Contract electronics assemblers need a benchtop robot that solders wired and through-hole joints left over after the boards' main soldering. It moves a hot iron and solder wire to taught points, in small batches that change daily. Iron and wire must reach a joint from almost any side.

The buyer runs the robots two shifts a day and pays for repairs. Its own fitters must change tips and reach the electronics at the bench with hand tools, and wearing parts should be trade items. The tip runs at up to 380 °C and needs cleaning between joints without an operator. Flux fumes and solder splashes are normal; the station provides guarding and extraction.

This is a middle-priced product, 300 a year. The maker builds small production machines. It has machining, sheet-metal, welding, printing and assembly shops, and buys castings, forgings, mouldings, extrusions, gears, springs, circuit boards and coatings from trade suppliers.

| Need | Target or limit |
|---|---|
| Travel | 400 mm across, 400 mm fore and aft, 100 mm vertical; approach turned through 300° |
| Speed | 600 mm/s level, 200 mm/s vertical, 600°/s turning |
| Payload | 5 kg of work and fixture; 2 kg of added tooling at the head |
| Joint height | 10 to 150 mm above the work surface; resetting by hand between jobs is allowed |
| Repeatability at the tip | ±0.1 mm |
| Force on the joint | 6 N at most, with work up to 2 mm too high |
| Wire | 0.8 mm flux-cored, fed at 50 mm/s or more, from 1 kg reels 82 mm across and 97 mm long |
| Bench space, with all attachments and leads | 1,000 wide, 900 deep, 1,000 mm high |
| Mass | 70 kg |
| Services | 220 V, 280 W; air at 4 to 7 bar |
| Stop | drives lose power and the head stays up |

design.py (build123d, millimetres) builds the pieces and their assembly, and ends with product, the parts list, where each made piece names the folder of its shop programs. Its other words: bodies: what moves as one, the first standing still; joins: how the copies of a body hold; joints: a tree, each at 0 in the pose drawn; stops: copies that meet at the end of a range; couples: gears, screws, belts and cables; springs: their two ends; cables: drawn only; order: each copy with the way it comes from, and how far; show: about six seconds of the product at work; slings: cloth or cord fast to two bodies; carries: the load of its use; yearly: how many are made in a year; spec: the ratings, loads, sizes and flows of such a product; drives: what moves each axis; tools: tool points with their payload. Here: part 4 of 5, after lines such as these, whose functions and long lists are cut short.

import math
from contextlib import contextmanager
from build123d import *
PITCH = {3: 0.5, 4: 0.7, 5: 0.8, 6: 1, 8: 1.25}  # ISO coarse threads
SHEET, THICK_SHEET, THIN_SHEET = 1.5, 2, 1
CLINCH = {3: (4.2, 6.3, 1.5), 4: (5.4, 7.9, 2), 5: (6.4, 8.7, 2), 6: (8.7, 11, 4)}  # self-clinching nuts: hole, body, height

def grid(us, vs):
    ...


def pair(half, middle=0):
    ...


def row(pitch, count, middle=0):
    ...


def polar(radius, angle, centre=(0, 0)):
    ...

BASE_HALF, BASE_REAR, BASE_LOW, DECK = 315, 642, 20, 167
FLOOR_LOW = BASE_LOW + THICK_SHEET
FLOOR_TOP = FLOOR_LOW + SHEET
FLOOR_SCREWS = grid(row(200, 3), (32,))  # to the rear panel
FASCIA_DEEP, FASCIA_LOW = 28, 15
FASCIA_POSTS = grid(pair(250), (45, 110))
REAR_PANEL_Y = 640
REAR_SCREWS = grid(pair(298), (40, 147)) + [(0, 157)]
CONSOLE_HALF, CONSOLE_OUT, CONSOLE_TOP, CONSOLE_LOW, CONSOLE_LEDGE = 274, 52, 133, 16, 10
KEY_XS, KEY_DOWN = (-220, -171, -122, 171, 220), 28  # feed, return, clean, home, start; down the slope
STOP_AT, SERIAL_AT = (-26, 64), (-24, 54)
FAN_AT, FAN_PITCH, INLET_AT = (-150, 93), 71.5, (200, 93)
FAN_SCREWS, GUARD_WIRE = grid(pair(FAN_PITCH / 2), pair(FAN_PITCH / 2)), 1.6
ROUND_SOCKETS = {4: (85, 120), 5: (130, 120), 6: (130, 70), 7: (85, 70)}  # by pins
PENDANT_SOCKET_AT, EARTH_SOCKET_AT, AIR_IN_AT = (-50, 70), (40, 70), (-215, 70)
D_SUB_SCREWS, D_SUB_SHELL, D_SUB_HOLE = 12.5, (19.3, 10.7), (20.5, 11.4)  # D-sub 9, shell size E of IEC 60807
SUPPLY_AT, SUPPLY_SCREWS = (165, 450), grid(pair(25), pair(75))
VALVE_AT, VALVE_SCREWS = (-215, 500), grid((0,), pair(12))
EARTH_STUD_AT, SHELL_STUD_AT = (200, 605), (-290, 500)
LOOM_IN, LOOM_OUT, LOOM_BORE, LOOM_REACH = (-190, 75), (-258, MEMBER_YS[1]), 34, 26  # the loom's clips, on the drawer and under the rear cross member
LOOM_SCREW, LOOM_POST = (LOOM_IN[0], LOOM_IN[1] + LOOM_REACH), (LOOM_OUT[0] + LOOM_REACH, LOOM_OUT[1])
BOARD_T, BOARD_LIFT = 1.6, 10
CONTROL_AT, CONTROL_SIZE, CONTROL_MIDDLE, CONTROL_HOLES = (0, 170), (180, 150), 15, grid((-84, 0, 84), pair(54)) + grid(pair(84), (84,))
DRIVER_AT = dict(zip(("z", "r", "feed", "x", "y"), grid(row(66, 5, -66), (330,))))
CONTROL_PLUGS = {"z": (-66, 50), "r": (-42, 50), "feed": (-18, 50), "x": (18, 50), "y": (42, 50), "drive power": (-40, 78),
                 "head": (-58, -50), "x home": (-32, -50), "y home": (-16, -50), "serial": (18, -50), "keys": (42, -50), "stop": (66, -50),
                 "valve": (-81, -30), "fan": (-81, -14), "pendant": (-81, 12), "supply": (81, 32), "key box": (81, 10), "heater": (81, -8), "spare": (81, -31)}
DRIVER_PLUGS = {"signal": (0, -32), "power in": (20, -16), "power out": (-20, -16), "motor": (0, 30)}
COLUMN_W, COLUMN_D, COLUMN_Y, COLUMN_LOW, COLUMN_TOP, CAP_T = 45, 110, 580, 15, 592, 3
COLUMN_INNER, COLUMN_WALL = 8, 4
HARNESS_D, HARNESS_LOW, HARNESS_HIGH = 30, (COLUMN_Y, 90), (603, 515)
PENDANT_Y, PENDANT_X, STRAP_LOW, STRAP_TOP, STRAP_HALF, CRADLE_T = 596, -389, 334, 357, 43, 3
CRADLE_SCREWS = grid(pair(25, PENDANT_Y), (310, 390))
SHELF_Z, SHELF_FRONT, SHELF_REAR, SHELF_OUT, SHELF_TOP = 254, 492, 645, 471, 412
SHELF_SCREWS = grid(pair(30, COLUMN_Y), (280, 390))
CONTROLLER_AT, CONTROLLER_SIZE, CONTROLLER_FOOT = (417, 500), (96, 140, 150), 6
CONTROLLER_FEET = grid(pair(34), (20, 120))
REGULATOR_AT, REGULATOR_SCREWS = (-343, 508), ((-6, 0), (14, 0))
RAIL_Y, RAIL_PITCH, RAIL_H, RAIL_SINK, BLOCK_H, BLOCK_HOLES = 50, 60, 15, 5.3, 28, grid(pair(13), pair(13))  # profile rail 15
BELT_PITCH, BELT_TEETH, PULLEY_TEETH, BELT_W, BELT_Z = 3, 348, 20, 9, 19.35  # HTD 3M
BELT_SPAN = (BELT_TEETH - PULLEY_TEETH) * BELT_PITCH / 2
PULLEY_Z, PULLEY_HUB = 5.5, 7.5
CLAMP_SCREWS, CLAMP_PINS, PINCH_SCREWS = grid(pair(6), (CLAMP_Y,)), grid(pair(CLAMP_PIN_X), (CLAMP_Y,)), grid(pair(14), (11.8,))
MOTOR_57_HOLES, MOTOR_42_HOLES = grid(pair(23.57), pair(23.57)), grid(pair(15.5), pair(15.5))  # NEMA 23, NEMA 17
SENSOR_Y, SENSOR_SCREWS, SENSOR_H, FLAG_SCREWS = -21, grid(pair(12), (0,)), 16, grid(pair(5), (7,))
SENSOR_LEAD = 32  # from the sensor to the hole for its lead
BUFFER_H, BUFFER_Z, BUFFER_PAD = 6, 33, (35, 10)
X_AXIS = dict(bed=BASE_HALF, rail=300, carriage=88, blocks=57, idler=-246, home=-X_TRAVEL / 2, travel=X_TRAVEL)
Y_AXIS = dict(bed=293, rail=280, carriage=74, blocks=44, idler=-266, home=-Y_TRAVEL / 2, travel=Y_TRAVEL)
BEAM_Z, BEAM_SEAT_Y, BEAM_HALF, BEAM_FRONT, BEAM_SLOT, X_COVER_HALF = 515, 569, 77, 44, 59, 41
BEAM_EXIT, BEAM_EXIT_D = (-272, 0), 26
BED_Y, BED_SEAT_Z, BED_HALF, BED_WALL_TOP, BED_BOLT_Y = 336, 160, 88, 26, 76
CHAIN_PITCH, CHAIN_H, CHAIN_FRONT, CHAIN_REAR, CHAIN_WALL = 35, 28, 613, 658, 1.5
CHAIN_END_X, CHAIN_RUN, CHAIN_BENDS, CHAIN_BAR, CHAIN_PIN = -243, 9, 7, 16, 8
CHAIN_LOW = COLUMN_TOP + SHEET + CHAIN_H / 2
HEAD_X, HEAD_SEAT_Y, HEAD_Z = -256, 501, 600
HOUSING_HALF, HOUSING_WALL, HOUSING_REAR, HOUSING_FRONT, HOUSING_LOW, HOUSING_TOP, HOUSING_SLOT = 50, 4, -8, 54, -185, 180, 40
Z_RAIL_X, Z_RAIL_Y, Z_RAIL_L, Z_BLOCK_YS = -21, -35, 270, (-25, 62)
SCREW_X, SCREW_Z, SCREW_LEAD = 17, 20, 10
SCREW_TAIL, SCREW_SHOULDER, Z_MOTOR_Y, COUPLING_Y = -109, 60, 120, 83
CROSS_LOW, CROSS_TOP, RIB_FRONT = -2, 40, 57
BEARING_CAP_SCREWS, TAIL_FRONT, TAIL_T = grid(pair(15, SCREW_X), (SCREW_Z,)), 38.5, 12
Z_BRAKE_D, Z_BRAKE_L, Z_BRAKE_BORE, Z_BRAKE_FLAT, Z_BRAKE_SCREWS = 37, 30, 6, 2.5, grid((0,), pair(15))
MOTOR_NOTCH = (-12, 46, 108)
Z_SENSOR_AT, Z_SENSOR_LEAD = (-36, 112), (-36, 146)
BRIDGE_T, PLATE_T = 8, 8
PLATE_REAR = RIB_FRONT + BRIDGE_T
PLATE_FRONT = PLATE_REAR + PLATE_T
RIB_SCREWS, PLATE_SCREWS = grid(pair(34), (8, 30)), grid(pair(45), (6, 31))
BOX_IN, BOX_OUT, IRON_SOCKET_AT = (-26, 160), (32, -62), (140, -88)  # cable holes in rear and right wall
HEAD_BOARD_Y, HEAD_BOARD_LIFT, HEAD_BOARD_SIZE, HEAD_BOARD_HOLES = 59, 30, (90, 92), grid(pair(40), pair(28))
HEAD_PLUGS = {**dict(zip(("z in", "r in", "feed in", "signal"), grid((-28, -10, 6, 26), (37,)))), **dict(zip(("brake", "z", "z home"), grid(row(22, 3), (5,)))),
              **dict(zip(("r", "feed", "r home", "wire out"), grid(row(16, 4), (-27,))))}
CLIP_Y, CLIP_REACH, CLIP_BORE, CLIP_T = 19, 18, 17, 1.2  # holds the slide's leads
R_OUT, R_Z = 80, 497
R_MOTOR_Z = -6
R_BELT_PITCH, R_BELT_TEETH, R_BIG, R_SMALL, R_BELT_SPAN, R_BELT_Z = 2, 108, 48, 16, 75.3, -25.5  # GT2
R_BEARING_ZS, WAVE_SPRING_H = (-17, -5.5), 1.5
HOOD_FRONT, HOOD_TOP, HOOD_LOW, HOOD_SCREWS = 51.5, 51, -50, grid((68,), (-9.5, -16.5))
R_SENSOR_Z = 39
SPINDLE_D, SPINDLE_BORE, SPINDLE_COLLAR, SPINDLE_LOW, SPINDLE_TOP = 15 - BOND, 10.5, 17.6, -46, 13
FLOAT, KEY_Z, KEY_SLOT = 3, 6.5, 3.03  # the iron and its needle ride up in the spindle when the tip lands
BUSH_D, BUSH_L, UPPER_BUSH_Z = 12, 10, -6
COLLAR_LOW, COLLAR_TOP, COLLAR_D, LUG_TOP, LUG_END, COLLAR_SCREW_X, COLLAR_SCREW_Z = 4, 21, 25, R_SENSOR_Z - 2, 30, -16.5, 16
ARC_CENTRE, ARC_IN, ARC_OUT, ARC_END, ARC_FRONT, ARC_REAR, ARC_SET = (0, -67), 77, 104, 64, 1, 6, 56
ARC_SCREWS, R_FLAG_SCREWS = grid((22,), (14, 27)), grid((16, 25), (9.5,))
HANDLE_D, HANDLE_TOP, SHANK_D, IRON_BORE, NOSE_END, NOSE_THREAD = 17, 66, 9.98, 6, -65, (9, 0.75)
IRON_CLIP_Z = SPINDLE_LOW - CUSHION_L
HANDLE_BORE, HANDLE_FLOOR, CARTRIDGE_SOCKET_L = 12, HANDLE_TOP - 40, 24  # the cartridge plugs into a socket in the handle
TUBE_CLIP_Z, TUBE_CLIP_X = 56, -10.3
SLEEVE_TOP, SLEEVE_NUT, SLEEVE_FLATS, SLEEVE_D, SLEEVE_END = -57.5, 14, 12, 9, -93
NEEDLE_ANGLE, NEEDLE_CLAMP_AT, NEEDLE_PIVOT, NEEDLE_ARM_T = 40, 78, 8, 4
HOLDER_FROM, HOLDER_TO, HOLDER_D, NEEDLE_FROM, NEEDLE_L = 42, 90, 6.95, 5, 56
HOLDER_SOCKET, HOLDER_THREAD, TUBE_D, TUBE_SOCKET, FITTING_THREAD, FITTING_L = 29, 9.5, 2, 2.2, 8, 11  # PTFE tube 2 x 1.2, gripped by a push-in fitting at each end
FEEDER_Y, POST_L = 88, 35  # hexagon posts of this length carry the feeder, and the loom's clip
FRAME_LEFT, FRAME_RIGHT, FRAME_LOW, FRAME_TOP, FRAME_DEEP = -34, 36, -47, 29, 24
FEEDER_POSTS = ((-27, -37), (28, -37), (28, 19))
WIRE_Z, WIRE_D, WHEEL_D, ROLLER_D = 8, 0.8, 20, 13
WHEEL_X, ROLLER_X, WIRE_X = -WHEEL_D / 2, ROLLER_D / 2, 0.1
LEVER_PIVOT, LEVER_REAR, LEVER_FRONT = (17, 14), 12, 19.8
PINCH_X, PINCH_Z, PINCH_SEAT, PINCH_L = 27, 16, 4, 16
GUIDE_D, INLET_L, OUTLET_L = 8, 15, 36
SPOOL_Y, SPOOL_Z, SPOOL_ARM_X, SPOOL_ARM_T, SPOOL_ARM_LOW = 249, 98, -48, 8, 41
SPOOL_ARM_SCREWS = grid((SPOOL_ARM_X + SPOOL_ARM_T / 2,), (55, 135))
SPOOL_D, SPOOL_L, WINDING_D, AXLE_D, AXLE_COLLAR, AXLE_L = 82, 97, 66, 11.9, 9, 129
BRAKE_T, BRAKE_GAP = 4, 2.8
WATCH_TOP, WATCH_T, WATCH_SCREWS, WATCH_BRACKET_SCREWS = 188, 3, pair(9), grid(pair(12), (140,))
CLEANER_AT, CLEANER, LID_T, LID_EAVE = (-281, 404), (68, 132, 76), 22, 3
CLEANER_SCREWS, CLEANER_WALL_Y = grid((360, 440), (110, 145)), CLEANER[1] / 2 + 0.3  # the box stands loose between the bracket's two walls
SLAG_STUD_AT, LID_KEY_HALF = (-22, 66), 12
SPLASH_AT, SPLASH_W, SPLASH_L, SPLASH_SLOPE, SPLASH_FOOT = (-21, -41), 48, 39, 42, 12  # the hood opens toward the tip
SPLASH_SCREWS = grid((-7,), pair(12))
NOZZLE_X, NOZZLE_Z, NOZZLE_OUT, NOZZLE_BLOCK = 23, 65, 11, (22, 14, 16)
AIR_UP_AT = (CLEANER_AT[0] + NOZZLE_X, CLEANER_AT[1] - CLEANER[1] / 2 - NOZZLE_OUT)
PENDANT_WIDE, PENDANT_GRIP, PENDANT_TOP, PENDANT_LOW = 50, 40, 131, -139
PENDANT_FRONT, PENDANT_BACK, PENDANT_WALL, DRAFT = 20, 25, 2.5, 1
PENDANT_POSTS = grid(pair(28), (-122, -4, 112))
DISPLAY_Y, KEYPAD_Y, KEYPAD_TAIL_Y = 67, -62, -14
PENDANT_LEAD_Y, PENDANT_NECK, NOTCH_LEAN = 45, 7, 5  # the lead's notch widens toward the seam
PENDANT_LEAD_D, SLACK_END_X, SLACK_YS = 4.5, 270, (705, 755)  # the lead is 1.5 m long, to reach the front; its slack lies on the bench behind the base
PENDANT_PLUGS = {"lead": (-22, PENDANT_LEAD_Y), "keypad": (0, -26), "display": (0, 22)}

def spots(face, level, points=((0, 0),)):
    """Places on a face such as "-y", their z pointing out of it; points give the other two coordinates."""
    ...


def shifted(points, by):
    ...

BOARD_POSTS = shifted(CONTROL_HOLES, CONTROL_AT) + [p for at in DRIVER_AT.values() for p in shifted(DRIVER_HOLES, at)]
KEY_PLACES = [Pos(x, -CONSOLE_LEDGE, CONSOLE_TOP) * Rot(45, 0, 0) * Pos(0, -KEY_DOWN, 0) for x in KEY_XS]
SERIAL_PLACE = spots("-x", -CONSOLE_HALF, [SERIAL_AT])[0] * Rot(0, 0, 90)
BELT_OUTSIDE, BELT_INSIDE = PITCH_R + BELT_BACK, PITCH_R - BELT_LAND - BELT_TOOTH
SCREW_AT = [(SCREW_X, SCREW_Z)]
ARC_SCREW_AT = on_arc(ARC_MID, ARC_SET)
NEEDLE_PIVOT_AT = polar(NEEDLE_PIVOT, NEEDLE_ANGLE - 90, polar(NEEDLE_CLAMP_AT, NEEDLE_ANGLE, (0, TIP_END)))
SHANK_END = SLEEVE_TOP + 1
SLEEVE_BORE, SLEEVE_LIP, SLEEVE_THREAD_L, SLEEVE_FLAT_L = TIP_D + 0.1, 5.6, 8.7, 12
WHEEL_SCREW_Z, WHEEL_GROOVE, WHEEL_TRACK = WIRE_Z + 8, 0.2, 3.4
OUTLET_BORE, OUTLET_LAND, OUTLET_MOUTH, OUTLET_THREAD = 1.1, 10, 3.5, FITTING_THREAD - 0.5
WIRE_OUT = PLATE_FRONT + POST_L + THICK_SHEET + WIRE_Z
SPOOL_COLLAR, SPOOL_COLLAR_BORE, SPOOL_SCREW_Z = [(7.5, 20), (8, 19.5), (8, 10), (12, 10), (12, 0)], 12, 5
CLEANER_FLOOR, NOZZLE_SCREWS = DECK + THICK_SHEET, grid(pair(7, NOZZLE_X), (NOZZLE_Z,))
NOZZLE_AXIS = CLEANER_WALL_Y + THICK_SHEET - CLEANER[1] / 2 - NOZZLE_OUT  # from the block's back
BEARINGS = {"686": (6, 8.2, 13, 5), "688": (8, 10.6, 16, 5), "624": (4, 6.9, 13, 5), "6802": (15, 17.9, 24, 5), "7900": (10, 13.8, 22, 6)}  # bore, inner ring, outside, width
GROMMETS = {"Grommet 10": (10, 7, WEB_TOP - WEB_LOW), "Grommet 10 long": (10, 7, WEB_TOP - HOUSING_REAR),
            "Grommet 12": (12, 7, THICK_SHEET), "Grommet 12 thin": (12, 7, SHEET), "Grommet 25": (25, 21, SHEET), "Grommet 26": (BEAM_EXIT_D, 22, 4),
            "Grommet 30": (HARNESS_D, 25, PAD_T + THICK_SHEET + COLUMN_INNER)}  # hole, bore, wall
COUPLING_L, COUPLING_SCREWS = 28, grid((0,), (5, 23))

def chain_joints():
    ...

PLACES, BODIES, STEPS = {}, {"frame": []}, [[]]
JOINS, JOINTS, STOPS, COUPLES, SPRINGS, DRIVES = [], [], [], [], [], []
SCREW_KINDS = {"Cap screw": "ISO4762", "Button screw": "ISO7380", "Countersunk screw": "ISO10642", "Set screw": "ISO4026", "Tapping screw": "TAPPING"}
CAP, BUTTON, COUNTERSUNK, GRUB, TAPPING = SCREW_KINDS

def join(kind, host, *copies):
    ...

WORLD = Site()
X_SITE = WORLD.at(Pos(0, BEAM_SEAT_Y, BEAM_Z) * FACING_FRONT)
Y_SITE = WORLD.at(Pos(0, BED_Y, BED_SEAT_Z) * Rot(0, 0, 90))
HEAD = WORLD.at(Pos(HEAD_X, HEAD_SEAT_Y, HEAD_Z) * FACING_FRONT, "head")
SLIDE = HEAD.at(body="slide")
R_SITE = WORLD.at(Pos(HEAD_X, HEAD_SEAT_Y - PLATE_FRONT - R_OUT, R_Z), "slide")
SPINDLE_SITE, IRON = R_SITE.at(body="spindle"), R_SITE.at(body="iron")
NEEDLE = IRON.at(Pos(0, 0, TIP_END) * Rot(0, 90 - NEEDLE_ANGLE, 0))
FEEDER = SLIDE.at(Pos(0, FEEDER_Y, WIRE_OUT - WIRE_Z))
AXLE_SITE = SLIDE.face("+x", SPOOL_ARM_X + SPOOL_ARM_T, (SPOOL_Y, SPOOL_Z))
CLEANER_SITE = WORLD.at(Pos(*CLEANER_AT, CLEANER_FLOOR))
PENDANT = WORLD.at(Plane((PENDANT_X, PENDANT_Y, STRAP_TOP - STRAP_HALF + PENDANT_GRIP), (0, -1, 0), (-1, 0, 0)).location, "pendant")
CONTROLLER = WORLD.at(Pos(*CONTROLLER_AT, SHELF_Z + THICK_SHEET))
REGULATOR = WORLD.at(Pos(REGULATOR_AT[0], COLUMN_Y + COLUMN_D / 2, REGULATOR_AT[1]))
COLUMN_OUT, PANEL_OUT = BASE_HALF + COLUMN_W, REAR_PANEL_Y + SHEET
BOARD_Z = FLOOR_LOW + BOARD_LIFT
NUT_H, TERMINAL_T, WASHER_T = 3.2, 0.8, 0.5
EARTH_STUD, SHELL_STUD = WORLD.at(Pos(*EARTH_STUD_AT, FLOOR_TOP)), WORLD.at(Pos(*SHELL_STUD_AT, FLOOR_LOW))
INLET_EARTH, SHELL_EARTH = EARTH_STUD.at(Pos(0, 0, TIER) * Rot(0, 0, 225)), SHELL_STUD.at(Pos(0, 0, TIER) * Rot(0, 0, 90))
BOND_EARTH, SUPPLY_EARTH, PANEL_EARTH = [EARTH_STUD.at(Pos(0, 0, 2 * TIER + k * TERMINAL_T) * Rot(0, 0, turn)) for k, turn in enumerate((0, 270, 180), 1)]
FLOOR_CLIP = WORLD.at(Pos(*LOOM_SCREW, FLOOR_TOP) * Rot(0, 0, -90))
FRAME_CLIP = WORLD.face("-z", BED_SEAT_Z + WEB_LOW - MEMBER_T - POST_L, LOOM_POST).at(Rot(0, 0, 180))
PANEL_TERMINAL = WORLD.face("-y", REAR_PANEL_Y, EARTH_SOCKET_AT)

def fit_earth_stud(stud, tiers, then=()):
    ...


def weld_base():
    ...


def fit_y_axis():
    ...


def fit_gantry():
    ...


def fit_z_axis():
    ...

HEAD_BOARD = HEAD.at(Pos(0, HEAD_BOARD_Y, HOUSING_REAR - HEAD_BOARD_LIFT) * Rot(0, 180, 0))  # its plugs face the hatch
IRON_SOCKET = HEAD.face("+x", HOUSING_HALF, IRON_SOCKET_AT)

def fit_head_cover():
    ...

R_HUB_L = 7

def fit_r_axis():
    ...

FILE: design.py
def fit_iron():
    site, behind, spindle = IRON, ARC_REAR + NEEDLE_ARM_T, "Spindle-1"
    collar, body = site.put("Iron collar", (0, 0, 25)), site.put("Iron body", (0, 0, 110))
    join("clamp", body, collar)
    site.screw(CAP, 3, 12, spots("-y", -6, [(COLLAR_SCREW_X, COLLAR_SCREW_Z)]))
    key, = site.dowel(collar, 3, 8, spots("+x", COLLAR_D / 2, [(0, KEY_Z)]), 1.7)
    spring = site.at(Pos(0, 0, IRON_CLIP_Z)).put("Iron spring", (0, 0, -25))
    join("snap", body, site.at(Pos(0, 0, IRON_CLIP_Z - 1)).put("Iron clip", (-20, 0, 0)))
    SPINDLE_SITE.joint("float", "slide", "iron", range=[0, FLOAT])
    SPRINGS.append({"copy": spring, "from": ["iron", site.point(0, 0, IRON_CLIP_Z)], "to": ["spindle", site.point(0, 0, SPINDLE_LOW)]})
    STOPS.extend([{"joint": "float", "at": 0, "between": [collar, spindle]}, {"joint": "float", "at": FLOAT, "between": [key, spindle]}])
    site.at(Pos(0, 0, LUG_TOP)).put("R flag", (0, 0, 35))
    site.screw(BUTTON, 3, 6, spots("+z", LUG_TOP + THIN_SHEET, R_FLAG_SCREWS))
    join("clamp", body, site.at(Pos(0, 0, TUBE_CLIP_Z)).put("Tube clip", (0, 0, 15)))
    join("glue", body, site.at(Pos(0, 0, HANDLE_FLOOR)).put("Cartridge socket", (0, 0, 45)))
    join("press", body, site.at(Pos(0, 0, HANDLE_TOP)).put("Lead bush", (0, 0, 12)))
    site.step([site.copy(part) for part in ("Heater stem", "Heater", "Tip")], (0, 0, -115))
    site.put("Tip sleeve", (0, 0, -80))
    site.put("Needle arc", (0, -25, 0))
    site.screw(CAP, 4, 12, spots("-y", ARC_FRONT, ARC_SCREWS))
    lean = math.degrees(math.atan2(ARC_SCREW_AT[1] - NEEDLE_PIVOT_AT[1], ARC_SCREW_AT[0] - NEEDLE_PIVOT_AT[0]))
    with site.group("needle", (0, 20, 0)):
        clamp = NEEDLE.at(Pos(0, 0, NEEDLE_CLAMP_AT))
        clamp.put("Needle clamp")
        site.face("-y", behind, NEEDLE_PIVOT_AT).at(Rot(0, 0, lean)).put("Needle arm", (0, 0, -10))
        site.screw(CAP, 4, 12, spots("+y", behind, [NEEDLE_PIVOT_AT]))
        holder = NEEDLE.put("Needle holder", (0, 0, -25))
        join("glue", holder, NEEDLE.at(Pos(0, 0, NEEDLE_FROM)).put("Needle", (0, 0, -20)))
        NEEDLE.push("Tube fitting", spots("+z", HOLDER_TO), 12)
        clamp.push("Thumb screw", spots("-y", -HOLDER_D / 2), 10)
    site.screw(CAP, 4, 10, spots("-y", ARC_FRONT, [ARC_SCREW_AT]))


def fit_feeder():
    t, wheel_site, lever_site = THICK_SHEET, FEEDER.at(Pos(WHEEL_X, 0, 0) * Rot(0, 0, 90), "feed wheel"), FEEDER.at(body="pinch lever")
    FEEDER.push("Hexagon post", spots("+z", -t - POST_L, FEEDER_POSTS), 10)
    with FEEDER.group("feeder", (0, 0, 45)):
        FEEDER.clinch(FEEDER.put("Feeder frame"), 5, spots("-y", FRAME_TOP - t, [(PINCH_X, PINCH_Z)]), 10, [(20, 0, 0)])
        motor = wheel_site.at(Pos(0, 0, -t), "slide").motor("Feed motor", "feed wheel", (0, 0, -30))
        FEEDER.screw(BUTTON, 3, 6, spots("+z", 0, shifted(MOTOR_42_HOLES, (WHEEL_X, 0))))
        FEEDER.face("-y", FRAME_TOP - t, (WIRE_X, WIRE_Z)).put("Inlet guide", (0, 0, 10), (0, 30, 0))
        FEEDER.face("+y", FRAME_LOW + t, (WIRE_X, WIRE_Z)).put("Outlet guide", (0, 0, 10), (0, -30, 0))
        FEEDER.push("Guide nut", spots("+y", FRAME_TOP, [(WIRE_X, WIRE_Z)]), 10)
        FEEDER.push("Tube fitting", spots("-y", FRAME_LOW, [(WIRE_X, WIRE_Z)]), 12)
        wheel = wheel_site.put("Feed wheel", (0, 0, 20))
        wheel_site.screw(GRUB, 3, 4, spots("+y", 6, [(0, WHEEL_SCREW_Z)]))
        with FEEDER.group("pinch lever", (0, 0, 30)):
            lever_site.put("Pinch lever")
            roller = FEEDER.at(Pos(ROLLER_X, 0, WIRE_Z - 2.5)).bearing("624", "pinch lever", "pinch roller", -10)[1]
            lever_site.screw(BUTTON, 4, 12, spots("-z", WIRE_Z - 2.5, [(ROLLER_X, 0)]))
        FEEDER.push("Shoulder screw", spots("+z", 0, [LEVER_PIVOT]), 30)
        FEEDER.push("Nut M4", spots("-z", -t, [LEVER_PIVOT]), 40)
    FEEDER.screw(BUTTON, 4, 8, spots("+z", 0, FEEDER_POSTS))
    spring_site = FEEDER.face("+y", PINCH_SEAT, (PINCH_X, PINCH_Z))
    spring = spring_site.put("Pinch spring", (0, 0, 4), (0, -15, 0))
    with spring_site.group("pressure screw", (0, 0, 16)):
        spring_site.at(Pos(0, 0, PINCH_L)).put("Pressure screw")
        FEEDER.face("+y", FRAME_TOP, (PINCH_X, PINCH_Z)).put("Setting nut", (0, 0, -20))
    SPRINGS.append({"copy": spring, "from": ["pinch lever", spring_site.point(0, 0, 0)], "to": ["slide", spring_site.point(0, 0, PINCH_L)]})
    FEEDER.joint("feed", "hinge", "feed wheel", (WHEEL_X, 0, WIRE_Z))
    FEEDER.joint("pinch", "hinge", "pinch lever", (*LEVER_PIVOT, WIRE_Z), range=[0, 8])
    lever_site.joint("pinch roller", "hinge", "pinch roller", (ROLLER_X, 0, WIRE_Z))
    COUPLES.append({"follows": "pinch roller", "drive": "feed", "between": [roller, wheel], "friction": True})  # the wire lies between the two, and turns the roller
    DRIVES.append({"joint": "feed", "by": motor, "rated": 0.13, "peak": 0.24, "speed": 360})
    with SLIDE.group("wire sensor", (0, 0, 20)):
        SLIDE.put("Wire sensor bracket")
        watch = SLIDE.face("+y", WATCH_TOP - WATCH_T, (WIRE_X, WIRE_OUT))
        watch.put("Wire sensor", (0, 0, -10))
        watch.screw(BUTTON, 3, 8, spots("+z", WATCH_T, grid(WATCH_SCREWS, (0,))))
    SLIDE.screw(BUTTON, 4, 10, spots("+z", PLATE_FRONT + WATCH_T, WATCH_BRACKET_SCREWS))


def fit_spool():
    SLIDE.at(Pos(SPOOL_ARM_X, 0, 0)).put("Spool arm", (-20, 0, 0))
    SLIDE.screw(CAP, 4, 20, spots("-z", PLATE_REAR, SPOOL_ARM_SCREWS))
    AXLE_SITE.put("Spool axle", (0, 0, 10))
    AXLE_SITE.screw(CAP, 6, 20, spots("-z", -SPOOL_ARM_T))
    reel = AXLE_SITE.at(Pos(0, 0, AXLE_COLLAR), "spool")
    spool, _ = reel.step([reel.copy("Spool"), reel.copy("Solder wire")], (0, 0, 125))
    washer = AXLE_SITE.at(Pos(0, 0, AXLE_COLLAR + SPOOL_L)).put("Brake washer", (0, 0, 25))
    collar = AXLE_SITE.at(Pos(0, 0, AXLE_COLLAR + SPOOL_L + BRAKE_GAP))
    collar.put("Spool collar", (0, 0, 25))
    collar.push("Spool screw", spots("-y", -AXLE_D / 2, [(0, SPOOL_SCREW_Z)]), 12)
    AXLE_SITE.joint("spool", "hinge", "spool", (0, 0, AXLE_COLLAR + SPOOL_L / 2), holds_by=[washer, spool])


CLIP = SLIDE.face("+x", HOUSING_HALF, (CLIP_Y, RIB_FRONT + BRIDGE_T / 2)).at(Rot(0, 0, -90))


def fit_slide():
    SLIDE.put("Bridge", (0, 0, 10))
    SLIDE.screw(COUNTERSUNK, 4, 16, spots("+z", PLATE_REAR, RIB_SCREWS))
    with SLIDE.group("slide plate", (0, 0, 30)):
        SLIDE.put("Slide plate")
        fit_r_axis()
        fit_iron()
        fit_feeder()
        fit_spool()
    SLIDE.screw(CAP, 4, 16, spots("+z", PLATE_FRONT, PLATE_SCREWS))
    CLIP.put("Cable clip", (0, 0, 10))
    CLIP.screw(BUTTON, 4, 8, spots("+z", 2 * CLIP_T))


def fit_d_sub(site, way_out=()):
    socket = site.put("D-sub socket", (0, 0, 15))
    site.screw(BUTTON, 3, 6, spots("+z", 1, grid(pair(D_SUB_SCREWS), (0,))))
    site.push("Nut M3", [place * Rot(0, 0, 30) for place in spots("-z", -SHEET, grid(pair(D_SUB_SCREWS), (0,)))], 30, way_out)
    return socket


STOP_SITE = WORLD.face("+x", CONSOLE_HALF, STOP_AT)


def fit_fascia():
    with WORLD.group("front", (0, -40, 0)):
        fascia = WORLD.put("Fascia")
        join("press", fascia, *WORLD.push("Fascia standoff", spots("+y", 0, FASCIA_POSTS), -35))
        join("weld", fascia, WORLD.put("Console", (0, -10, 0)))
        WORLD.push("Key", KEY_PLACES, 35)
        WORLD.push("Key nut", [place * Pos(0, 0, -SHEET) * Rot(180, 0, 0) for place in KEY_PLACES], 32)
        STOP_SITE.step([STOP_SITE.copy("Stop switch"), STOP_SITE.copy("Stop head")], (0, 0, 55))
        STOP_SITE.face("-z", -SHEET).put("Stop nut", (0, 0, 50))
        fit_d_sub(WORLD.at(SERIAL_PLACE), [(45, 0, 5), (0, 60, 0)])
    for x, z in FASCIA_POSTS:
        WORLD.screw(CAP, 4, 10, spots("+y", FASCIA_DEEP + THICK_SHEET, [(x, z)]), [(-x / 5, 0, 0), (0, 0, -z - 10)])


def fit_floor():
    floor = WORLD.at(Pos(0, 0, FLOOR_TOP)).put("Floor")
    WORLD.clinch(floor, 4, spots("-y", REAR_PANEL_Y - SHEET, FLOOR_SCREWS), 10, [(0, 0, 20)])
    join("press", floor, *WORLD.push("Board standoff", spots("+z", FLOOR_LOW, BOARD_POSTS), -15))
    WORLD.clinch(floor, 4, spots("-z", FLOOR_LOW, [LOOM_SCREW]))
    FLOOR_CLIP.put("Loom clip", (0, 0, 20))
    FLOOR_CLIP.screw(BUTTON, 4, 8, spots("+z", 2 * CLIP_T))
    WORLD.at(Pos(*CONTROL_AT, BOARD_Z)).put("Control board", (0, 0, 10))
    WORLD.push("Driver board", spots("+z", BOARD_Z, DRIVER_AT.values()), 10)
    WORLD.screw(BUTTON, 3, 6, spots("+z", BOARD_Z + BOARD_T, BOARD_POSTS))
    WORLD.at(Pos(*SUPPLY_AT, FLOOR_TOP)).put("Power supply", (0, 0, 20))
    WORLD.at(Pos(*VALVE_AT, FLOOR_TOP)).put("Air valve", (0, 0, 20))
    WORLD.screw(BUTTON, 4, 5, spots("-z", FLOOR_LOW, shifted(SUPPLY_SCREWS, SUPPLY_AT)))  # a screw may enter the supply by 4 at most: live parts lie behind
    WORLD.screw(BUTTON, 4, 6, spots("-z", FLOOR_LOW, shifted(VALVE_SCREWS, VALVE_AT)))
    WORLD.screw(BUTTON, 4, 20, spots("-z", FLOOR_LOW, [EARTH_STUD_AT]))
    fit_earth_stud(EARTH_STUD, [[INLET_EARTH], [BOND_EARTH, SUPPLY_EARTH, PANEL_EARTH]])


def fit_drawer():
    """Rear panel and floor come out as one, with supply, valve and boards."""
    outside = lambda at: WORLD.face("+y", PANEL_OUT, at)
    with WORLD.group("drawer", (0, BASE_REAR, 0)):
        fit_floor()
        with WORLD.group("rear panel", (0, 40, 0)):
            panel = WORLD.at(Pos(0, REAR_PANEL_Y, 0)).put("Rear panel")
            WORLD.face("+y", REAR_PANEL_Y, FAN_AT).put("Fan", (0, 0, -10))
            outside(FAN_AT).screw(TAPPING, 4.8, 13, spots("+z", 0, FAN_SCREWS))
            guard = WORLD.face("-y", REAR_PANEL_Y - 25, FAN_AT)
            guard.put("Fan guard", (0, 0, 10))
            guard.screw(TAPPING, 4.8, 13, spots("+z", GUARD_WIRE, FAN_SCREWS))
            join("snap", panel, outside(INLET_AT).put("Mains inlet", (0, 0, 30)))
            for pins, at in ROUND_SOCKETS.items():
                WORLD.face("+y", REAR_PANEL_Y, at).put(f"Socket {pins}-pin", (0, 0, -15))
            WORLD.push("Socket nut", spots("+y", PANEL_OUT, ROUND_SOCKETS.values()), 15)
            outside(EARTH_SOCKET_AT).put("Earth socket", (0, 0, 20))
            PANEL_TERMINAL.put("Panel terminal", (0, 0, 15))
            PANEL_TERMINAL.push("Earth socket nut", spots("+z", TERMINAL_T), 15)
            socket = fit_d_sub(outside(PENDANT_SOCKET_AT))
            outside(AIR_IN_AT).put("Grommet 12 thin", (0, 0, 10))
        WORLD.screw(BUTTON, 4, 6, spots("+y", PANEL_OUT, FLOOR_SCREWS))
    WORLD.screw(BUTTON, 4, 6, spots("+y", PANEL_OUT, REAR_SCREWS))
    join("press", socket, outside(PENDANT_SOCKET_AT).put("Pendant plug", (0, 0, 10)))  # plugged in, and pulled by hand
    WORLD.push("Controller plug", spots("+y", REAR_PANEL_Y, [ROUND_SOCKETS[5], ROUND_SOCKETS[6]]), 12)


MANIFOLD = CLEANER_SITE.at(Pos(NOZZLE_X, -CLEANER_WALL_Y - THICK_SHEET, NOZZLE_Z))
NOZZLE_SITE = MANIFOLD.at(Pos(0, NOZZLE_AXIS, 0))
AIR_FITTING = NOZZLE_SITE.face("-z", -NOZZLE_BLOCK[2] / 2)


def fit_cleaner():
    site, (_, length, height) = CLEANER_SITE, CLEANER
    with site.group("cleaner bracket", (0, 0, 3), (-80, 0, 0)):
        bracket, manifold = site.put("Cleaner bracket"), MANIFOLD.put("Nozzle block", (0, -10, 0))
        MANIFOLD.screw(CAP, 3, 16, spots("-y", -NOZZLE_BLOCK[1], shifted(NOZZLE_SCREWS, (-NOZZLE_X, -NOZZLE_Z))))
        AIR_FITTING.put("Air fitting", (0, 0, 10))
        join("glue", manifold, NOZZLE_SITE.put("Nozzle", (0, 0, 15)))
    WORLD.screw(BUTTON, 4, 6, spots("-x", -BASE_HALF - THICK_SHEET, CLEANER_SCREWS))
    with site.group("slag box", (0, 0, 11), (-90, 0, 0)):
        box = site.put("Slag box")
        join("press", box, site.face("-y", THIN_SHEET - length / 2, SLAG_STUD_AT).put("Box stud", (0, 0, 10)))  # clinched: its ribbed head sinks into the sheet
    join("rests", bracket, box)
    with site.group("slag lid", (0, 0, 4), (-90, 0, 0)):
        lid, hood = site.at(Pos(0, 0, height)).put("Slag lid"), site.at(Pos(*SPLASH_AT, height + LID_T))
        hood.put("Splash hood", (0, 0, 10))
        hood.screw(BUTTON, 3, 6, spots("+z", THIN_SHEET, SPLASH_SCREWS))
    join("rests", box, lid)
    REGULATOR.put("Air regulator", (0, 10, 0))
    REGULATOR.screw(CAP, 4, 40, spots("+y", 36, REGULATOR_SCREWS))


def fit_controller():
    WORLD.at(Pos(COLUMN_OUT, 0, SHELF_Z)).put("Controller shelf", (20, 0, 0))
    WORLD.screw(BUTTON, 4, 6, spots("+x", COLUMN_OUT + THICK_SHEET, SHELF_SCREWS))
    CONTROLLER.step([CONTROLLER.copy(f"Controller {part}") for part in ("case", "face", "display", "keys")], (0, 0, 170))
    CONTROLLER.screw(BUTTON, 4, 8, spots("-z", -THICK_SHEET, CONTROLLER_FEET))


def fit_pendant():
    WORLD.at(Pos(-COLUMN_OUT, PENDANT_Y, 0)).put("Pendant cradle", (-20, 0, 0))
    WORLD.screw(COUNTERSUNK, 4, 8, spots("-x", -COLUMN_OUT - CRADLE_T, CRADLE_SCREWS))
    display, keypad, back = PENDANT.at(Pos(0, DISPLAY_Y, PENDANT_FRONT)), PENDANT.at(Pos(0, KEYPAD_Y, PENDANT_FRONT)), PENDANT.at(Rot(0, 180, 0))
    with PENDANT.group("pendant", (0, 150, 0), (0, 0, 60)):
        front = PENDANT.put("Pendant front")
        join("glue", front, display.step([display.copy("Display frame"), display.copy("Display glass")], (0, 0, 12))[0])
        join("glue", front, keypad.step([keypad.copy("Keypad mat"), keypad.copy("Keypad film")], (0, 0, 5))[0])
        PENDANT.put("Pendant board", (0, 0, -10))
        PENDANT.step([PENDANT.face("-x", -PENDANT_WIDE, (PENDANT_LEAD_Y, -PENDANT_NECK / 2)).copy("Strain relief")], (0, 0, -10))
        back.put("Pendant back", (0, 0, 10))
        back.push("Tapping screw 2.9x13", spots("+z", PENDANT_WALL, PENDANT_POSTS), 40)
    PENDANT.at(body="frame").joint("pendant", "slide", "pendant", axis=(0, 1, 0), range=[0, 150], loose=True)  # it hangs by its shoulders, and lifts out


for stage in (weld_base, fit_y_axis, fit_gantry, fit_z_axis, fit_head_cover, fit_slide, fit_fascia, fit_drawer, fit_cleaner, fit_controller, fit_pendant):
    stage()


# ---------------------------------------------------------------- cables and tubes
# All that runs from the drawer to the frame is tied into one loom. It is clipped at the drawer's front and under the rear cross member, and folds over as the drawer comes out.
CABLES = []
LEAD, PALE_LEAD, AIR_TUBE = "black rubber", "#dedede rubber", "black plastic"
BEND = 3.2  # radius, in diameters


def on(site, *xyz):
    return site.body, Vector(*site.point(*xyz))


def cable(d, finish, *corners, radius=None):
    """Straight runs between the corners, joined by bends. A bare point lies on the frame."""
    corners = [c if isinstance(c[0], str) else ("frame", Vector(*c)) for c in corners]
    ways = [(b - a).normalized() for (_, a), (_, b) in zip(corners, corners[1:])]
    through = []
    for (body, corner), a, b in zip(corners, ways[:1] + ways, ways + ways[-1:]):
        lead = (radius or BEND * d) * math.tan(math.radians(a.get_angle(b)) / 2)
        for at, way in ((corner - a * lead, a), (corner + b * lead, b)):
            if not through or math.dist(at, through[-1][1]) > 0.5:
                through.append([body, [round(v, 2) for v in at], [round(v, 4) for v in way]])
    CABLES.append({"d": d, "finish": finish, "through": through})


LAY = sorted((Vector(i, j, -i - j) for i, j in grid(range(-2, 3), range(-2, 3)) if abs(i + j) < 3), key=lambda by: round(by.length, 2))


def strand(corners, k, gap):
    """One of the cables that run side by side, whichever way the bundle turns; counted from its middle outward."""
    return [(body, corner + LAY[k] * gap) for body, corner in corners]


LOOM_LOW, LOOM_HIGH = [clip.point(LOOM_REACH, 0, LOOM_BORE / 2 + 2 * CLIP_T)[2] for clip in (FLOOR_CLIP, FRAME_CLIP)]
LOOM = [on(WORLD, *p) for p in ((-100, LOOM_IN[1], 80), (-150, LOOM_IN[1], LOOM_LOW), (LOOM_OUT[0], LOOM_IN[1], LOOM_LOW), (LOOM_OUT[0], 440, LOOM_HIGH), (LOOM_OUT[0], 535, LOOM_HIGH))]
RETURN_X, FRONT_Y, LOOM_GAP = -294, 55, 5.2
TO_THE_FRONT = LOOM + [on(WORLD, RETURN_X, y, LOOM_HIGH) for y in (535, FRONT_Y)]


def to_console(k, x):
    return strand(TO_THE_FRONT + [on(WORLD, x, FRONT_Y, LOOM_HIGH)], k, LOOM_GAP)


def rise(plug, level):
    """From a plug on the floor's boards straight up."""
    return [(*plug, BOARD_Z + BOARD_T), (*plug, level)]


def control(name):
    return shifted([CONTROL_PLUGS[name]], CONTROL_AT)[0]


def driver(axis, name):
    return shifted([DRIVER_PLUGS[name]], DRIVER_AT[axis])[0]


def head_plug(name, z):
    """From a plug on the head board straight back, to that level in the head."""
    return [on(HEAD_BOARD, *HEAD_PLUGS[name], out) for out in (BOARD_T, HOUSING_REAR - HEAD_BOARD_LIFT - z)]


def sensor_lead(site, axis):
    return [on(site, axis["home"] + x, SENSOR_Y, z) for x, z in ((SENSOR_LEAD, -32), (SENSOR_LEAD, 5.5), (3.25, 5.5))]


def wire_base():
    inlet_y, level, earth = PANEL_OUT - 24, FLOOR_TOP + 21.3, "#7fb52a plastic"
    terminal = lambda k, *ys: [(SUPPLY_AT[0] + row(9.5, 9)[k], y, level) for y in (SUPPLY_AT[1] + 90.5, *ys)]
    barrel = lambda site, out: [on(site, x, 0, 2) for x in (out, 18)]
    for k, side, colour in ((8, 7, "#6b3e1e plastic"), (7, -7, "#1f4fbf plastic")):
        cable(2.6, colour, *terminal(k, 578), (INLET_AT[0] + side, 578, 100), (INLET_AT[0] + side, inlet_y, 100))
    cable(2.6, earth, (INLET_AT[0], inlet_y, 78), (INLET_AT[0], 598, 78), on(INLET_EARTH, 34, 0, 36), *barrel(INLET_EARTH, 34))
    cable(2.6, earth, *terminal(6, 568), *barrel(SUPPLY_EARTH, 33))
    cable(2.6, earth, *[on(PANEL_TERMINAL, x, 0, z) for x, z in ((20, 2), (30, 2), (30, 32))], *barrel(PANEL_EARTH, 90))
    start = barrel(BOND_EARTH, 29)[::-1]
    cable(2.6, earth, *start, (start[-1][1].X, LOOM_IN[1], 80), *strand(LOOM, 12, LOOM_GAP), *barrel(SHELL_EARTH, 60))
    cable(6, LEAD, *terminal(2, 585), (terminal(2)[0][0], 585, 90), *rise(control("supply"), 90)[::-1])
    feeds = [control("drive power")]
    for axis in ("y", "x", "feed", "r", "z"):
        cable(4, "#b02020 plastic", *rise(feeds[-1], 52), *rise(driver(axis, "power in"), 52)[::-1])
        cable(3.5, PALE_LEAD, *rise(control(axis), 66), *rise(driver(axis, "signal"), 66)[::-1])
        feeds.append(driver(axis, "power out"))
    motor_y = BED_Y + Y_AXIS["idler"] + BELT_SPAN
    cable(5, LEAD, *rise(driver("y", "motor"), 72), *strand(LOOM, 7, LOOM_GAP), (-215, motor_y, 130), (-28.2, motor_y, 130))
    cable(4.5, LEAD, *rise(control("stop"), 88), *to_console(9, 185), on(STOP_SITE, 0, 0, -78), on(STOP_SITE, 0, 0, -47))
    cable(4, PALE_LEAD, *rise(control("serial"), 72), *to_console(10, -195), (-195, 20, 54), (-225, *SERIAL_AT), (9 - CONSOLE_HALF, *SERIAL_AT))
    home = sensor_lead(Y_SITE, Y_AXIS)
    _, y, z = home[0][1]
    cable(3, LEAD, *rise(control("y home"), 75), *strand(TO_THE_FRONT[:-1] + [on(WORLD, RETURN_X, y, LOOM_HIGH)], 11, LOOM_GAP), (-265, y, z), *home)
    for k, (x, place) in enumerate(zip(KEY_XS, KEY_PLACES), 13):
        cable(2.5, PALE_LEAD, *rise(control("keys"), 64), *to_console(k, x), *[on(WORLD.at(place), 0, 0, z) for z in (-70, -30)])
    cable(3, LEAD, *rise(control("valve"), 106), (*VALVE_AT, 106), (*VALVE_AT, FLOOR_TOP + 54))
    cable(3, LEAD, *rise(control("fan"), 115), (FAN_AT[0] + 36, 560, 115), (FAN_AT[0] + 36, REAR_PANEL_Y - 25, 115))
    for name, level, (x, z), inside in (("pendant", 108, PENDANT_SOCKET_AT, PANEL_OUT - 9), ("key box", 112, ROUND_SOCKETS[4], REAR_PANEL_Y - 10),
                                        ("heater", 104, ROUND_SOCKETS[5], REAR_PANEL_Y - 10), ("spare", 96, ROUND_SOCKETS[7], REAR_PANEL_Y - 10)):
        cable(4, PALE_LEAD, *rise(control(name), level), (x, 525, level), (x, 565, z), (x, inside, z))


CHAIN_Y, RISER_X = (CHAIN_FRONT + CHAIN_REAR) / 2, -BASE_HALF - (COLUMN_INNER + COLUMN_W - COLUMN_WALL) / 2
UP_THE_COLUMN = LOOM + [on(WORLD, *p) for p in ((LOOM_OUT[0], *HARNESS_LOW), (RISER_X, *HARNESS_LOW), (RISER_X, *HARNESS_HIGH))]
THROUGH_THE_CHAIN = [on(WORLD, BEAM_EXIT[0], y, z) for y, z in (HARNESS_HIGH, (662, BEAM_Z), (646, CHAIN_LOW))] + [
    ("frame" if z < CHAIN_LOW + 1 else "head", Vector(x, CHAIN_Y, z)) for x, z in chain_joints()[1:2] + chain_joints()[CHAIN_RUN:CHAIN_RUN + CHAIN_BENDS]] + [on(HEAD, *BOX_IN, HEAD_SEAT_Y - CHAIN_Y)]
CLIP_AT = CLIP.point(CLIP_REACH, 0, CLIP_BORE / 2 + 2 * CLIP_T)
SIDE_X, ARCH_TOP = CLIP_AT[0] - HEAD_X, 160
OVER_THE_ARCH = [on(HEAD, x, y, BOX_OUT[1]) for x, y in ((HOUSING_HALF + 22, BOX_OUT[0]), (SIDE_X + 4, ARCH_TOP))] + [("slide", Vector(*CLIP_AT[:2], HEAD_Z + ARCH_TOP))]


def wire_gantry():
    trunk = lambda k: strand(UP_THE_COLUMN + THROUGH_THE_CHAIN, k, LOOM_GAP)
    inside = lambda corner, z: ("head", Vector(corner[1].X, HEAD_SEAT_Y - z, corner[1].Z))
    for k, (start, plug) in enumerate(((driver("z", "motor"), "z in"), (driver("r", "motor"), "r in"), (driver("feed", "motor"), "feed in"), (control("head"), "signal")), 1):
        run, z = trunk(k), 6 * k - 94
        cable(5, LEAD, *rise(start, 72 + 5 * k), *run, inside(run[-1], z), *head_plug(plug, z)[::-1])
    run = strand(UP_THE_COLUMN, 5, LOOM_GAP)
    cable(5, LEAD, *rise(driver("x", "motor"), 72), *run, (X_AXIS["idler"] + BELT_SPAN - 28.2, run[-1][1].Y, run[-1][1].Z))
    cable(3, LEAD, *rise(control("x home"), 99), *strand(UP_THE_COLUMN, 6, LOOM_GAP), on(X_SITE, -230, 5, -29), *sensor_lead(X_SITE, X_AXIS))
    cable(5, LEAD, *head_plug("z", -62), *[on(HEAD, SCREW_X, Z_MOTOR_Y + 28, z) for z in (-62, SCREW_Z - 28.2)])
    cable(3, LEAD, *head_plug("z home", -56), *[on(HEAD, *Z_SENSOR_LEAD, z) for z in (-56, 5.5)], on(HEAD, Z_SENSOR_AT[0], Z_SENSOR_AT[1] + 3.25, 5.5))
    x, y, brake_y = MOTOR_NOTCH[1] - 5, MOTOR_NOTCH[2] + 2, SCREW_TAIL - TAIL_T - Z_BRAKE_L / 2
    cable(3, LEAD, *head_plug("brake", -56), *[on(HEAD, x, *p) for p in ((y, -56), (y, 10), (0, 10), (brake_y + 14, 10))], on(HEAD.face("+y", brake_y, SCREW_AT[0]), *polar(Z_BRAKE_D / 2, 25), 0))

    def to_slide(k, level):
        run = strand(OVER_THE_ARCH, k, 4.1)
        return run + [("slide", Vector(run[-1][1].X, run[-1][1].Y, HEAD_Z + level))]

    def from_board(name, k, level):
        run = to_slide(k, level)
        plug = head_plug(name, BOX_OUT[1])[0]
        return [plug, ("head", Vector(plug[1].X, run[0][1].Y, run[0][1].Z)), *run]

    behind, top = R_OUT + PLATE_T + 5.5, R_MOTOR_Z + 40
    cable(4, PALE_LEAD, *from_board("r", 5, -25), on(R_SITE, 35, behind, 78), on(R_SITE, 12, behind, 70), on(R_SITE, 12, behind, top))
    cable(3, PALE_LEAD, *from_board("r home", 3, -14), on(R_SITE, 35, behind, 87), on(R_SITE, 0, behind, 87), on(R_SITE, 0, behind, R_SENSOR_Z), on(R_SITE, 0, HOOD_FRONT, R_SENSOR_Z))
    cable(4, PALE_LEAD, *from_board("feed", 6, FEEDER_Y), on(FEEDER, 56, 0, -20), on(FEEDER, WHEEL_X + 21.15, 0, -20))
    cable(3, PALE_LEAD, *from_board("wire out", 1, FEEDER_Y + 32), on(FEEDER, 55, 32, -26), on(SLIDE, 8, WATCH_TOP - 10, PLATE_FRONT + 12), on(SLIDE, 8, WATCH_TOP - 10, WIRE_OUT - 9))
    x, z = ROUND_SOCKETS[6]
    run = trunk(0)
    cable(4, PALE_LEAD, (x, REAR_PANEL_Y - 10, z), (x, 592, z), (105, LOOM_IN[1], 80), *run, inside(run[-1], IRON_SOCKET_AT[1]), on(IRON_SOCKET, 0, 0, -40), on(IRON_SOCKET, 0, 0, -10))
    # The iron's own lead hangs free for 550, and takes R's 150 degrees either way as 270 a metre; it is torsion cable for 360
    cable(4, PALE_LEAD, on(IRON_SOCKET, 0, 0, 38), on(IRON_SOCKET, 0, 0, 85), on(HEAD, 135, 215, 30), on(R_SITE, 115, 0, 270), on(R_SITE, 0, 0, 235), on(IRON, 0, 0, HANDLE_TOP + 30),
          on(IRON, 0, 0, HANDLE_FLOOR + CARTRIDGE_SOCKET_L), radius=40)

def wire_outside():
    lead = lambda x: on(PENDANT, x, PENDANT_LEAD_Y, -PENDANT_NECK / 2)
    x, z = PENDANT_SOCKET_AT
    near, far = SLACK_YS
    slack = [(*p, PENDANT_LEAD_D / 2) for p in ((-300, near), (SLACK_END_X, near), (SLACK_END_X, far), (x, far))]
    cable(PENDANT_LEAD_D, LEAD, lead(PENDANT_PLUGS["lead"][0]), lead(-PENDANT_WIDE - 22), (-310, 680, 330), *slack, (x, far, z), (x, PANEL_OUT + 36, z))
    for name, y, z in (("display", PENDANT_PLUGS["display"][1], None), ("keypad", KEYPAD_TAIL_Y, PENDANT_FRONT)):
        x, end = PENDANT_PLUGS[name]
        reach = [on(PENDANT, x, y, 9), on(PENDANT, x, y, z)] if z else [on(PENDANT, x, DISPLAY_Y - 25, 9), on(PENDANT, x, DISPLAY_Y - 25, PENDANT_FRONT - 7)]
        cable(0.4, "white plastic", on(PENDANT, x, end, BOARD_T), on(PENDANT, x, end, 9), *reach)
    for pins, side in ((5, -24), (6, -10)):
        x, z = ROUND_SOCKETS[pins]
        cable(5, LEAD, *[on(CONTROLLER, side, CONTROLLER_SIZE[1] + y, 40) for y in (0, 35)], (CONTROLLER_AT[0] + side, 700, z), (x, 700, z), (x, REAR_PANEL_Y + 38, z))
    x, z = AIR_IN_AT
    port = lambda y: (VALVE_AT[0], VALVE_AT[1] + y, FLOOR_TOP + 14)
    cable(6, AIR_TUBE, on(REGULATOR, 21, 22, 8), on(REGULATOR, 52, 22, 8), (REGULATOR_AT[0] + 52, 668, z), (x, 668, z), (x, 622, z), port(60), port(22))
    cable(6, AIR_TUBE, port(-22), port(-70), (-130, 290, 70), (-50, 130, 95), *strand(LOOM, 8, LOOM_GAP), (-212, 535, 112), (-212, AIR_UP_AT[1], 112), (*AIR_UP_AT, 112), on(AIR_FITTING, 0, 0, 6))
    wire = lambda y: on(FEEDER, WIRE_X, y, WIRE_Z)
    outlet = FRAME_LOW + THICK_SHEET + OUTLET_L - OUTLET_LAND
    cable(WIRE_D, "tin", on(SLIDE, WIRE_X, SPOOL_Y - 7, SPOOL_Z + WINDING_D / 2 - 0.3), wire(WATCH_TOP - FEEDER_Y + 5), wire(outlet))
    round_the_iron = [(TUBE_CLIP_X, 0, TUBE_CLIP_Z + 16), (TUBE_CLIP_X, 0, 42), (-2, -23, 36), (26, -15, 44), (42, 2, 47), (86, 2, 32)]  # it turns with the iron, clear of the lead
    cable(TUBE_D, "clear", wire(outlet), wire(FRAME_LOW - FITTING_L - 8), *[on(IRON, *p) for p in round_the_iron], on(NEEDLE, 0, 0, 148), on(NEEDLE, 0, 0, HOLDER_TO - HOLDER_SOCKET), radius=14)
    cable(WIRE_D, "tin", on(NEEDLE, 0, 0, HOLDER_TO - HOLDER_SOCKET), on(NEEDLE, 0, 0, 1.5))


wire_base()
wire_gantry()
wire_outside()


# ---------------------------------------------------------------- list of pieces
STEEL, PLATE_STEEL, ALUMINIUM, EXTRUDED, ALUMINIUM_SHEET = "steel DC01", "mild steel S235", "aluminium 6061-T6", "aluminium 6063-T6", "aluminium 5052-H32"
FREE_CUTTING, STAINLESS, STAINLESS_BAR, BRASS = "free-cutting steel 11SMnPb30", "stainless steel 304", "stainless steel 303", "brass C360"
DARK, WHITE, SILVER, GREY, ZINC = "#3f3f41 paint", "#ededee paint", "#dcdcde anodised aluminium", "#8a8a8c paint", "zinc steel"
MADE = {
    (STEEL, DARK): ["Base shell", "Frame end", "Cross member", "Rear panel", "Y cover", "Cleaner bracket", "Pendant cradle", "Controller shelf", "Chain bracket"],
    ("galvanised steel DX51D", ZINC): ["Floor"],
    (PLATE_STEEL, DARK): ["Column pad"],
    (STEEL, WHITE): ["Fascia", "Console", "Chain tray"],
    (ALUMINIUM_SHEET, WHITE): ["Head cover", "Head hatch"],
    (ALUMINIUM_SHEET, SILVER): ["Z cover", "Wire sensor bracket", "R bearing cap"],
    (ALUMINIUM_SHEET, GREY): ["R hood"],
    (ALUMINIUM_SHEET, DARK): ["Column cap"],
    (EXTRUDED, DARK): ["Left column", "Right column", "Beam", "Y bed"],
    (EXTRUDED, SILVER): ["X cover", "Z housing"],
    (ALUMINIUM, DARK): ["X end block", "Y end block"],
    (ALUMINIUM, "#3f3f41 anodised aluminium"): ["X carriage", "Y carriage", "Slag lid"],
    (ALUMINIUM, "#7b7168 anodised aluminium"): ["Table"],
    (ALUMINIUM, SILVER): ["Z foot block", "Z carriage", "Z motor mount", "Z tail block", "Bridge", "Slide plate", "R arm", "Iron collar", "Needle arc", "Needle arm",
                          "Needle clamp", "Spool arm", "Spool collar", "Nozzle block"],
    (ALUMINIUM, "aluminium"): ["Idler", "Belt clamp", "R spacer"],
    (PLATE_STEEL, ZINC): ["Motor plate", "Tensioner"],
    (STEEL, ZINC): ["Home flag", "R flag", "Z bearing cap"],
    (STEEL, "#5e5043 paint"): ["Feeder frame"],
    (ALUMINIUM, "#5e5043 anodised aluminium"): ["Pinch lever"],
    (STAINLESS_BAR, "stainless steel"): ["Idler post", "Spindle", "Tip sleeve", "Iron body"],
    (FREE_CUTTING, "chrome"): ["Spool axle"],
    (BRASS, "chrome"): ["Needle holder"],
    (STAINLESS, "#77777a paint"): ["Slag box"],
    (STAINLESS, "stainless steel"): ["Nozzle", "Splash hood", "Iron spring"],
    ("steel C45", "blackened steel"): ["Feed wheel"],
    (FREE_CUTTING, "blackened steel"): ["Pressure screw"],
    ("acetal (POM)", "white plastic"): ["Inlet guide", "Outlet guide"],
    ("spring steel", "steel"): ["Pinch spring"],
    ("ABS", "#e2650c plastic"): ["Pendant front", "Pendant back"],
    ("FR4", "green plastic"): ["Control board", "Driver board", "Head board", "Pendant board"],
}


def thread(d, start, end, male=False, pitch=None):
    return {"male": male, "d": d, "pitch": pitch or PITCH[d], "from": list(start), "to": list(end)}


def threads(d, points, z0, z1, male=False, pitch=None):
    return [thread(d, (*p, z0), (*p, z1), male, pitch) for p in points]


MIDDLE = [(0, 0)]
PLANNED_THREADS = {
    "Iron body": threads(NOSE_THREAD[0], MIDDLE, SHANK_END - 1.5, NOSE_END, True, NOSE_THREAD[1]),
    "Tip sleeve": threads(NOSE_THREAD[0], MIDDLE, SLEEVE_TOP, SLEEVE_TOP - SLEEVE_THREAD_L, False, NOSE_THREAD[1]),
    "Pressure screw": threads(5, MIDDLE, 0, 14.4, True),
}


def bought(name, material=None, finish=None, grams=None, threads=None, **more):
    return {"bought": name, **{k: v for k, v in dict(material=material, finish=finish, grams=grams, threads=threads).items() if v}, **more}


def motor_pieces(piece, name, grams, holes=None):
    return {piece: bought(name, "steel", "blackened steel", grams, holes), f"{piece} shaft": bought(name, "steel", "steel")}


def pulley_piece(name, grams, m, bore, hub, hub_l):
    return bought(name, "aluminium", "aluminium", grams, [thread(m, (0, hub / 2, hub_l / 2), (0, bore / 2, hub_l / 2))])


BLACK, RUBBER, NICKEL = "black plastic", "black rubber", "chrome"
BALL_SCREW, STOP_BUTTON = "ball screw 12 x 10 with flanged nut, ends machined", "emergency stop button 22 mm, latching, two NC contacts, 24 V 3 A"
HEAT_CONTROLLER, DISPLAY, KEYPAD = "soldering temperature controller, 220 V to 36 V 150 W, output limited to 90 W, 80 % efficient or better, fused, with sensor input and over-temperature cut-out", "graphic LCD 3.3 V with bezel and flat cable", "membrane keypad, 36 keys, with flat cable"
CARTRIDGE = "soldering tip cartridge 36 V 150 W with thermocouple and over-temperature cut-out, copper tip with 0.3 mm of iron, point tinned"
BRAKE = "spring-applied brake 0.3 N m, 24 V 5 W, bore 6, with lead"
SOLDER = "reel of flux-cored solder wire 0.8 mm, 1 kg"
BOUGHT = {
    **{name: bought(f"{code} {name.split()[-1]}") for name in PLACES for kind, code in SCREW_KINDS.items() if name.startswith(kind)},
    **{name: bought(f"ISO2338 {name.split()[-1]}") for name in PLACES if name.startswith("Dowel")},
    **{f"{part} ring {size}": bought("angular contact ball bearing 7900, 10 x 22 x 6", "steel", "steel") if size == "7900" else bought(f"BEARING {size}") for size in BEARINGS for part in ("Inner", "Outer")},
    **motor_pieces("Motor 57", "stepper motor NEMA 23 x 56, 24 V 2.8 A, 1.2 N m", 670),
    **motor_pieces("R motor", "stepper motor NEMA 17 x 40, 24 V 1.5 A, 0.42 N m", 270, threads(3, MOTOR_42_HOLES, 0, -4.5)),
    **motor_pieces("Feed motor", "stepper motor NEMA 17 x 34, 24 V 1.2 A, 0.26 N m", 210, threads(3, MOTOR_42_HOLES, 0, -4.5)),
    **{f"{letter} rail": bought(f"profile rail 15 x {length}", "steel", "blackened steel", round(1.45 * length)) for letter, length in (("X", 2 * X_AXIS["rail"]), ("Y", 2 * Y_AXIS["rail"]), ("Z", Z_RAIL_L))},
    "Rail block": bought("ball guide block for profile rail 15", "steel", "steel", 180, threads(4, BLOCK_HOLES, BLOCK_H, BLOCK_H - 6)),
    "Drive pulley": pulley_piece("timing pulley HTD 3M, 20 teeth, bore 8", 12, 3, 8, 16, PULLEY_HUB),
    "Spindle pulley": pulley_piece("timing pulley GT2, 48 teeth, bore 15", 20, 4, 15, 25, R_HUB_L),
    "R motor pulley": pulley_piece("timing pulley GT2, 16 teeth, bore 5", 4, 3, 5, 13, R_HUB_L),
    "Axis belt": bought(f"timing belt HTD {BELT_TEETH * BELT_PITCH}-3M-9", "rubber", RUBBER, 24),
    "R belt": bought(f"timing belt GT2 {R_BELT_TEETH * R_BELT_PITCH} x 6", "rubber", RUBBER, 2),
    "Clamp plate": bought("toothed clamp plate for belt HTD 3M", "aluminium", "aluminium", 6, [thread(3, (x, BELT_INSIDE, z), (x, BELT_INSIDE - 3, z)) for x, z in PINCH_SCREWS]),
    "Ball screw": bought(BALL_SCREW, "steel", "steel", 170, threads(10, MIDDLE, SCREW_SHOULDER + 12, SCREW_SHOULDER + 21, True, 1)),
    "Ball nut": bought(BALL_SCREW, "steel", "steel", 150),
    "Z brake": bought(BRAKE, "steel", "blackened steel", 170), "Z brake hub": bought(BRAKE, "steel", "steel", 10),
    "Locknut": bought("self-locking bearing nut M10x1", "steel", "blackened steel", 6, threads(10, MIDDLE, 0, 7, False, 1)),
    "Coupling": bought("beam coupling 20 x 28, bores 8", "aluminium", "aluminium", 18, [thread(4, (0, -10, z), (0, -4, z)) for _, z in COUPLING_SCREWS]),
    "Home sensor": bought("slotted photo sensor 24 V 15 mA, NPN, with lead", "PC", BLACK, 4),
    "Wire sensor": bought("ring sensor for wire, 24 V 15 mA, NPN, with lead", "ABS", "white plastic", 12, threads(3, grid(WATCH_SCREWS, (0,)), 0, -7)),
    "Buffer": bought("FOOT 8x6"),
    "Buffer pad": bought(f"self-adhesive rubber buffer pad {BUFFER_PAD[0]} x {BUFFER_PAD[1]} x {BUFFER_H}, 70 Shore A", "rubber", RUBBER),
    "Foot": bought("rubber foot 38 x 20 with steel washer", "rubber", RUBBER, 25),
    **{f"Clinch nut M{m}": bought(f"CLINCH M{m}") for m in CLINCH},
    "Nut M3": bought("ISO4032 M3"), "Nut M4": bought("ISO4032 M4"), "Setting nut": bought("ISO4035 M5"),
    "Board standoff": bought(f"STANDOFF M3x{BOARD_LIFT}"), "Fascia standoff": bought(f"STANDOFF M4x{FASCIA_DEEP}"),
    "Hexagon post": bought(f"hexagon standoff M4 x {POST_L}, male and female", "steel", ZINC, 11, threads(4, MIDDLE, 0, -7, True) + threads(4, MIDDLE, POST_L, POST_L - 10)),
    "Board post": bought(f"hexagon standoff M3 x {HEAD_BOARD_LIFT}, male and female", "brass", NICKEL, 6, threads(3, MIDDLE, 0, -6, True) + threads(3, MIDDLE, HEAD_BOARD_LIFT, HEAD_BOARD_LIFT - 10)),
    "Box stud": bought("STUD M3x6"),
    "Toothed washer": bought("toothed lock washer DIN 6798 A 4.3", "spring steel", ZINC),
    "Wave spring": bought(f"wave spring for a 24 mm bore, 2.5 free, 30 N at {WAVE_SPRING_H}", "spring steel", "blackened steel", 0.5),
    "Spindle clip": bought("circlip without lugs for a 15 mm shaft", "spring steel", "blackened steel"), "Iron clip": bought("DIN6799 8"),
    "Iron bush": bought(f"wrapped composite bush 10 x {BUSH_D} x {BUSH_L}, PTFE-lined, for 280 C", "steel", "tin", 2.6),
    "Tube fitting": bought("push-in fitting M5 for 2 mm tube, bored through", "brass", NICKEL, 3, threads(5, MIDDLE, 0, -FITTING_THREAD, True)),
    "Tube clip": bought("clip for a 17 mm handle, with an eye for 2 mm tube", "PA6", "white plastic"),
    "Spool screw": bought("knurled thumb screw M4 x 10", "stainless steel 304", "stainless steel", 4, threads(4, MIDDLE, 10, 0, True)),
    "Shoulder screw": bought("shoulder screw 5 x 20, M4", "steel", "stainless steel", 5, threads(4, MIDDLE, 0, -6, True)),
    "Thumb screw": bought("knurled thumb screw M3 x 6", "stainless steel 304", "stainless steel", 3, threads(3, MIDDLE, 6, 0, True)),
    "Brake washer": bought(f"soft foam washer 24 x 12 x {BRAKE_T}", "PU foam", "#55565a rubber"),
    "Cable clip": bought(f"nylon P-clip {CLIP_BORE} x 10", "PA6", "white plastic"), "Loom clip": bought(f"nylon P-clip {LOOM_BORE} x 10", "PA6", "white plastic"),
    "Hole plug": bought("hole plug 11", "PA6", "#3f3f41 plastic", 0.5),
    **{name: bought(f"rubber grommet for a {hole} mm hole in {t} mm", "rubber", RUBBER) for name, (hole, _, t) in GROMMETS.items()},
    "Cable chain": bought(f"cable chain 28 x 45, radius 75, {2 * CHAIN_RUN + CHAIN_BENDS - 1} links of {CHAIN_PITCH}", "PA6-GF30", "#2c2c2e plastic", 300, flexible=True),
    "Heater": bought(CARTRIDGE, STAINLESS, "stainless steel"), "Heater stem": bought(CARTRIDGE, STAINLESS, "stainless steel", 10), "Tip": bought(CARTRIDGE, "copper", NICKEL),
    "Cartridge socket": bought("handle socket for the tip cartridge, 5 contacts, 36 V 5 A", "PBT-GF30", BLACK),
    "Lead bush": bought("strain relief bush for a 4 mm lead", "silicone", "white rubber"),
    "Strain relief": bought("cord grip and bend guard for a 4.5 mm lead", "rubber", RUBBER),
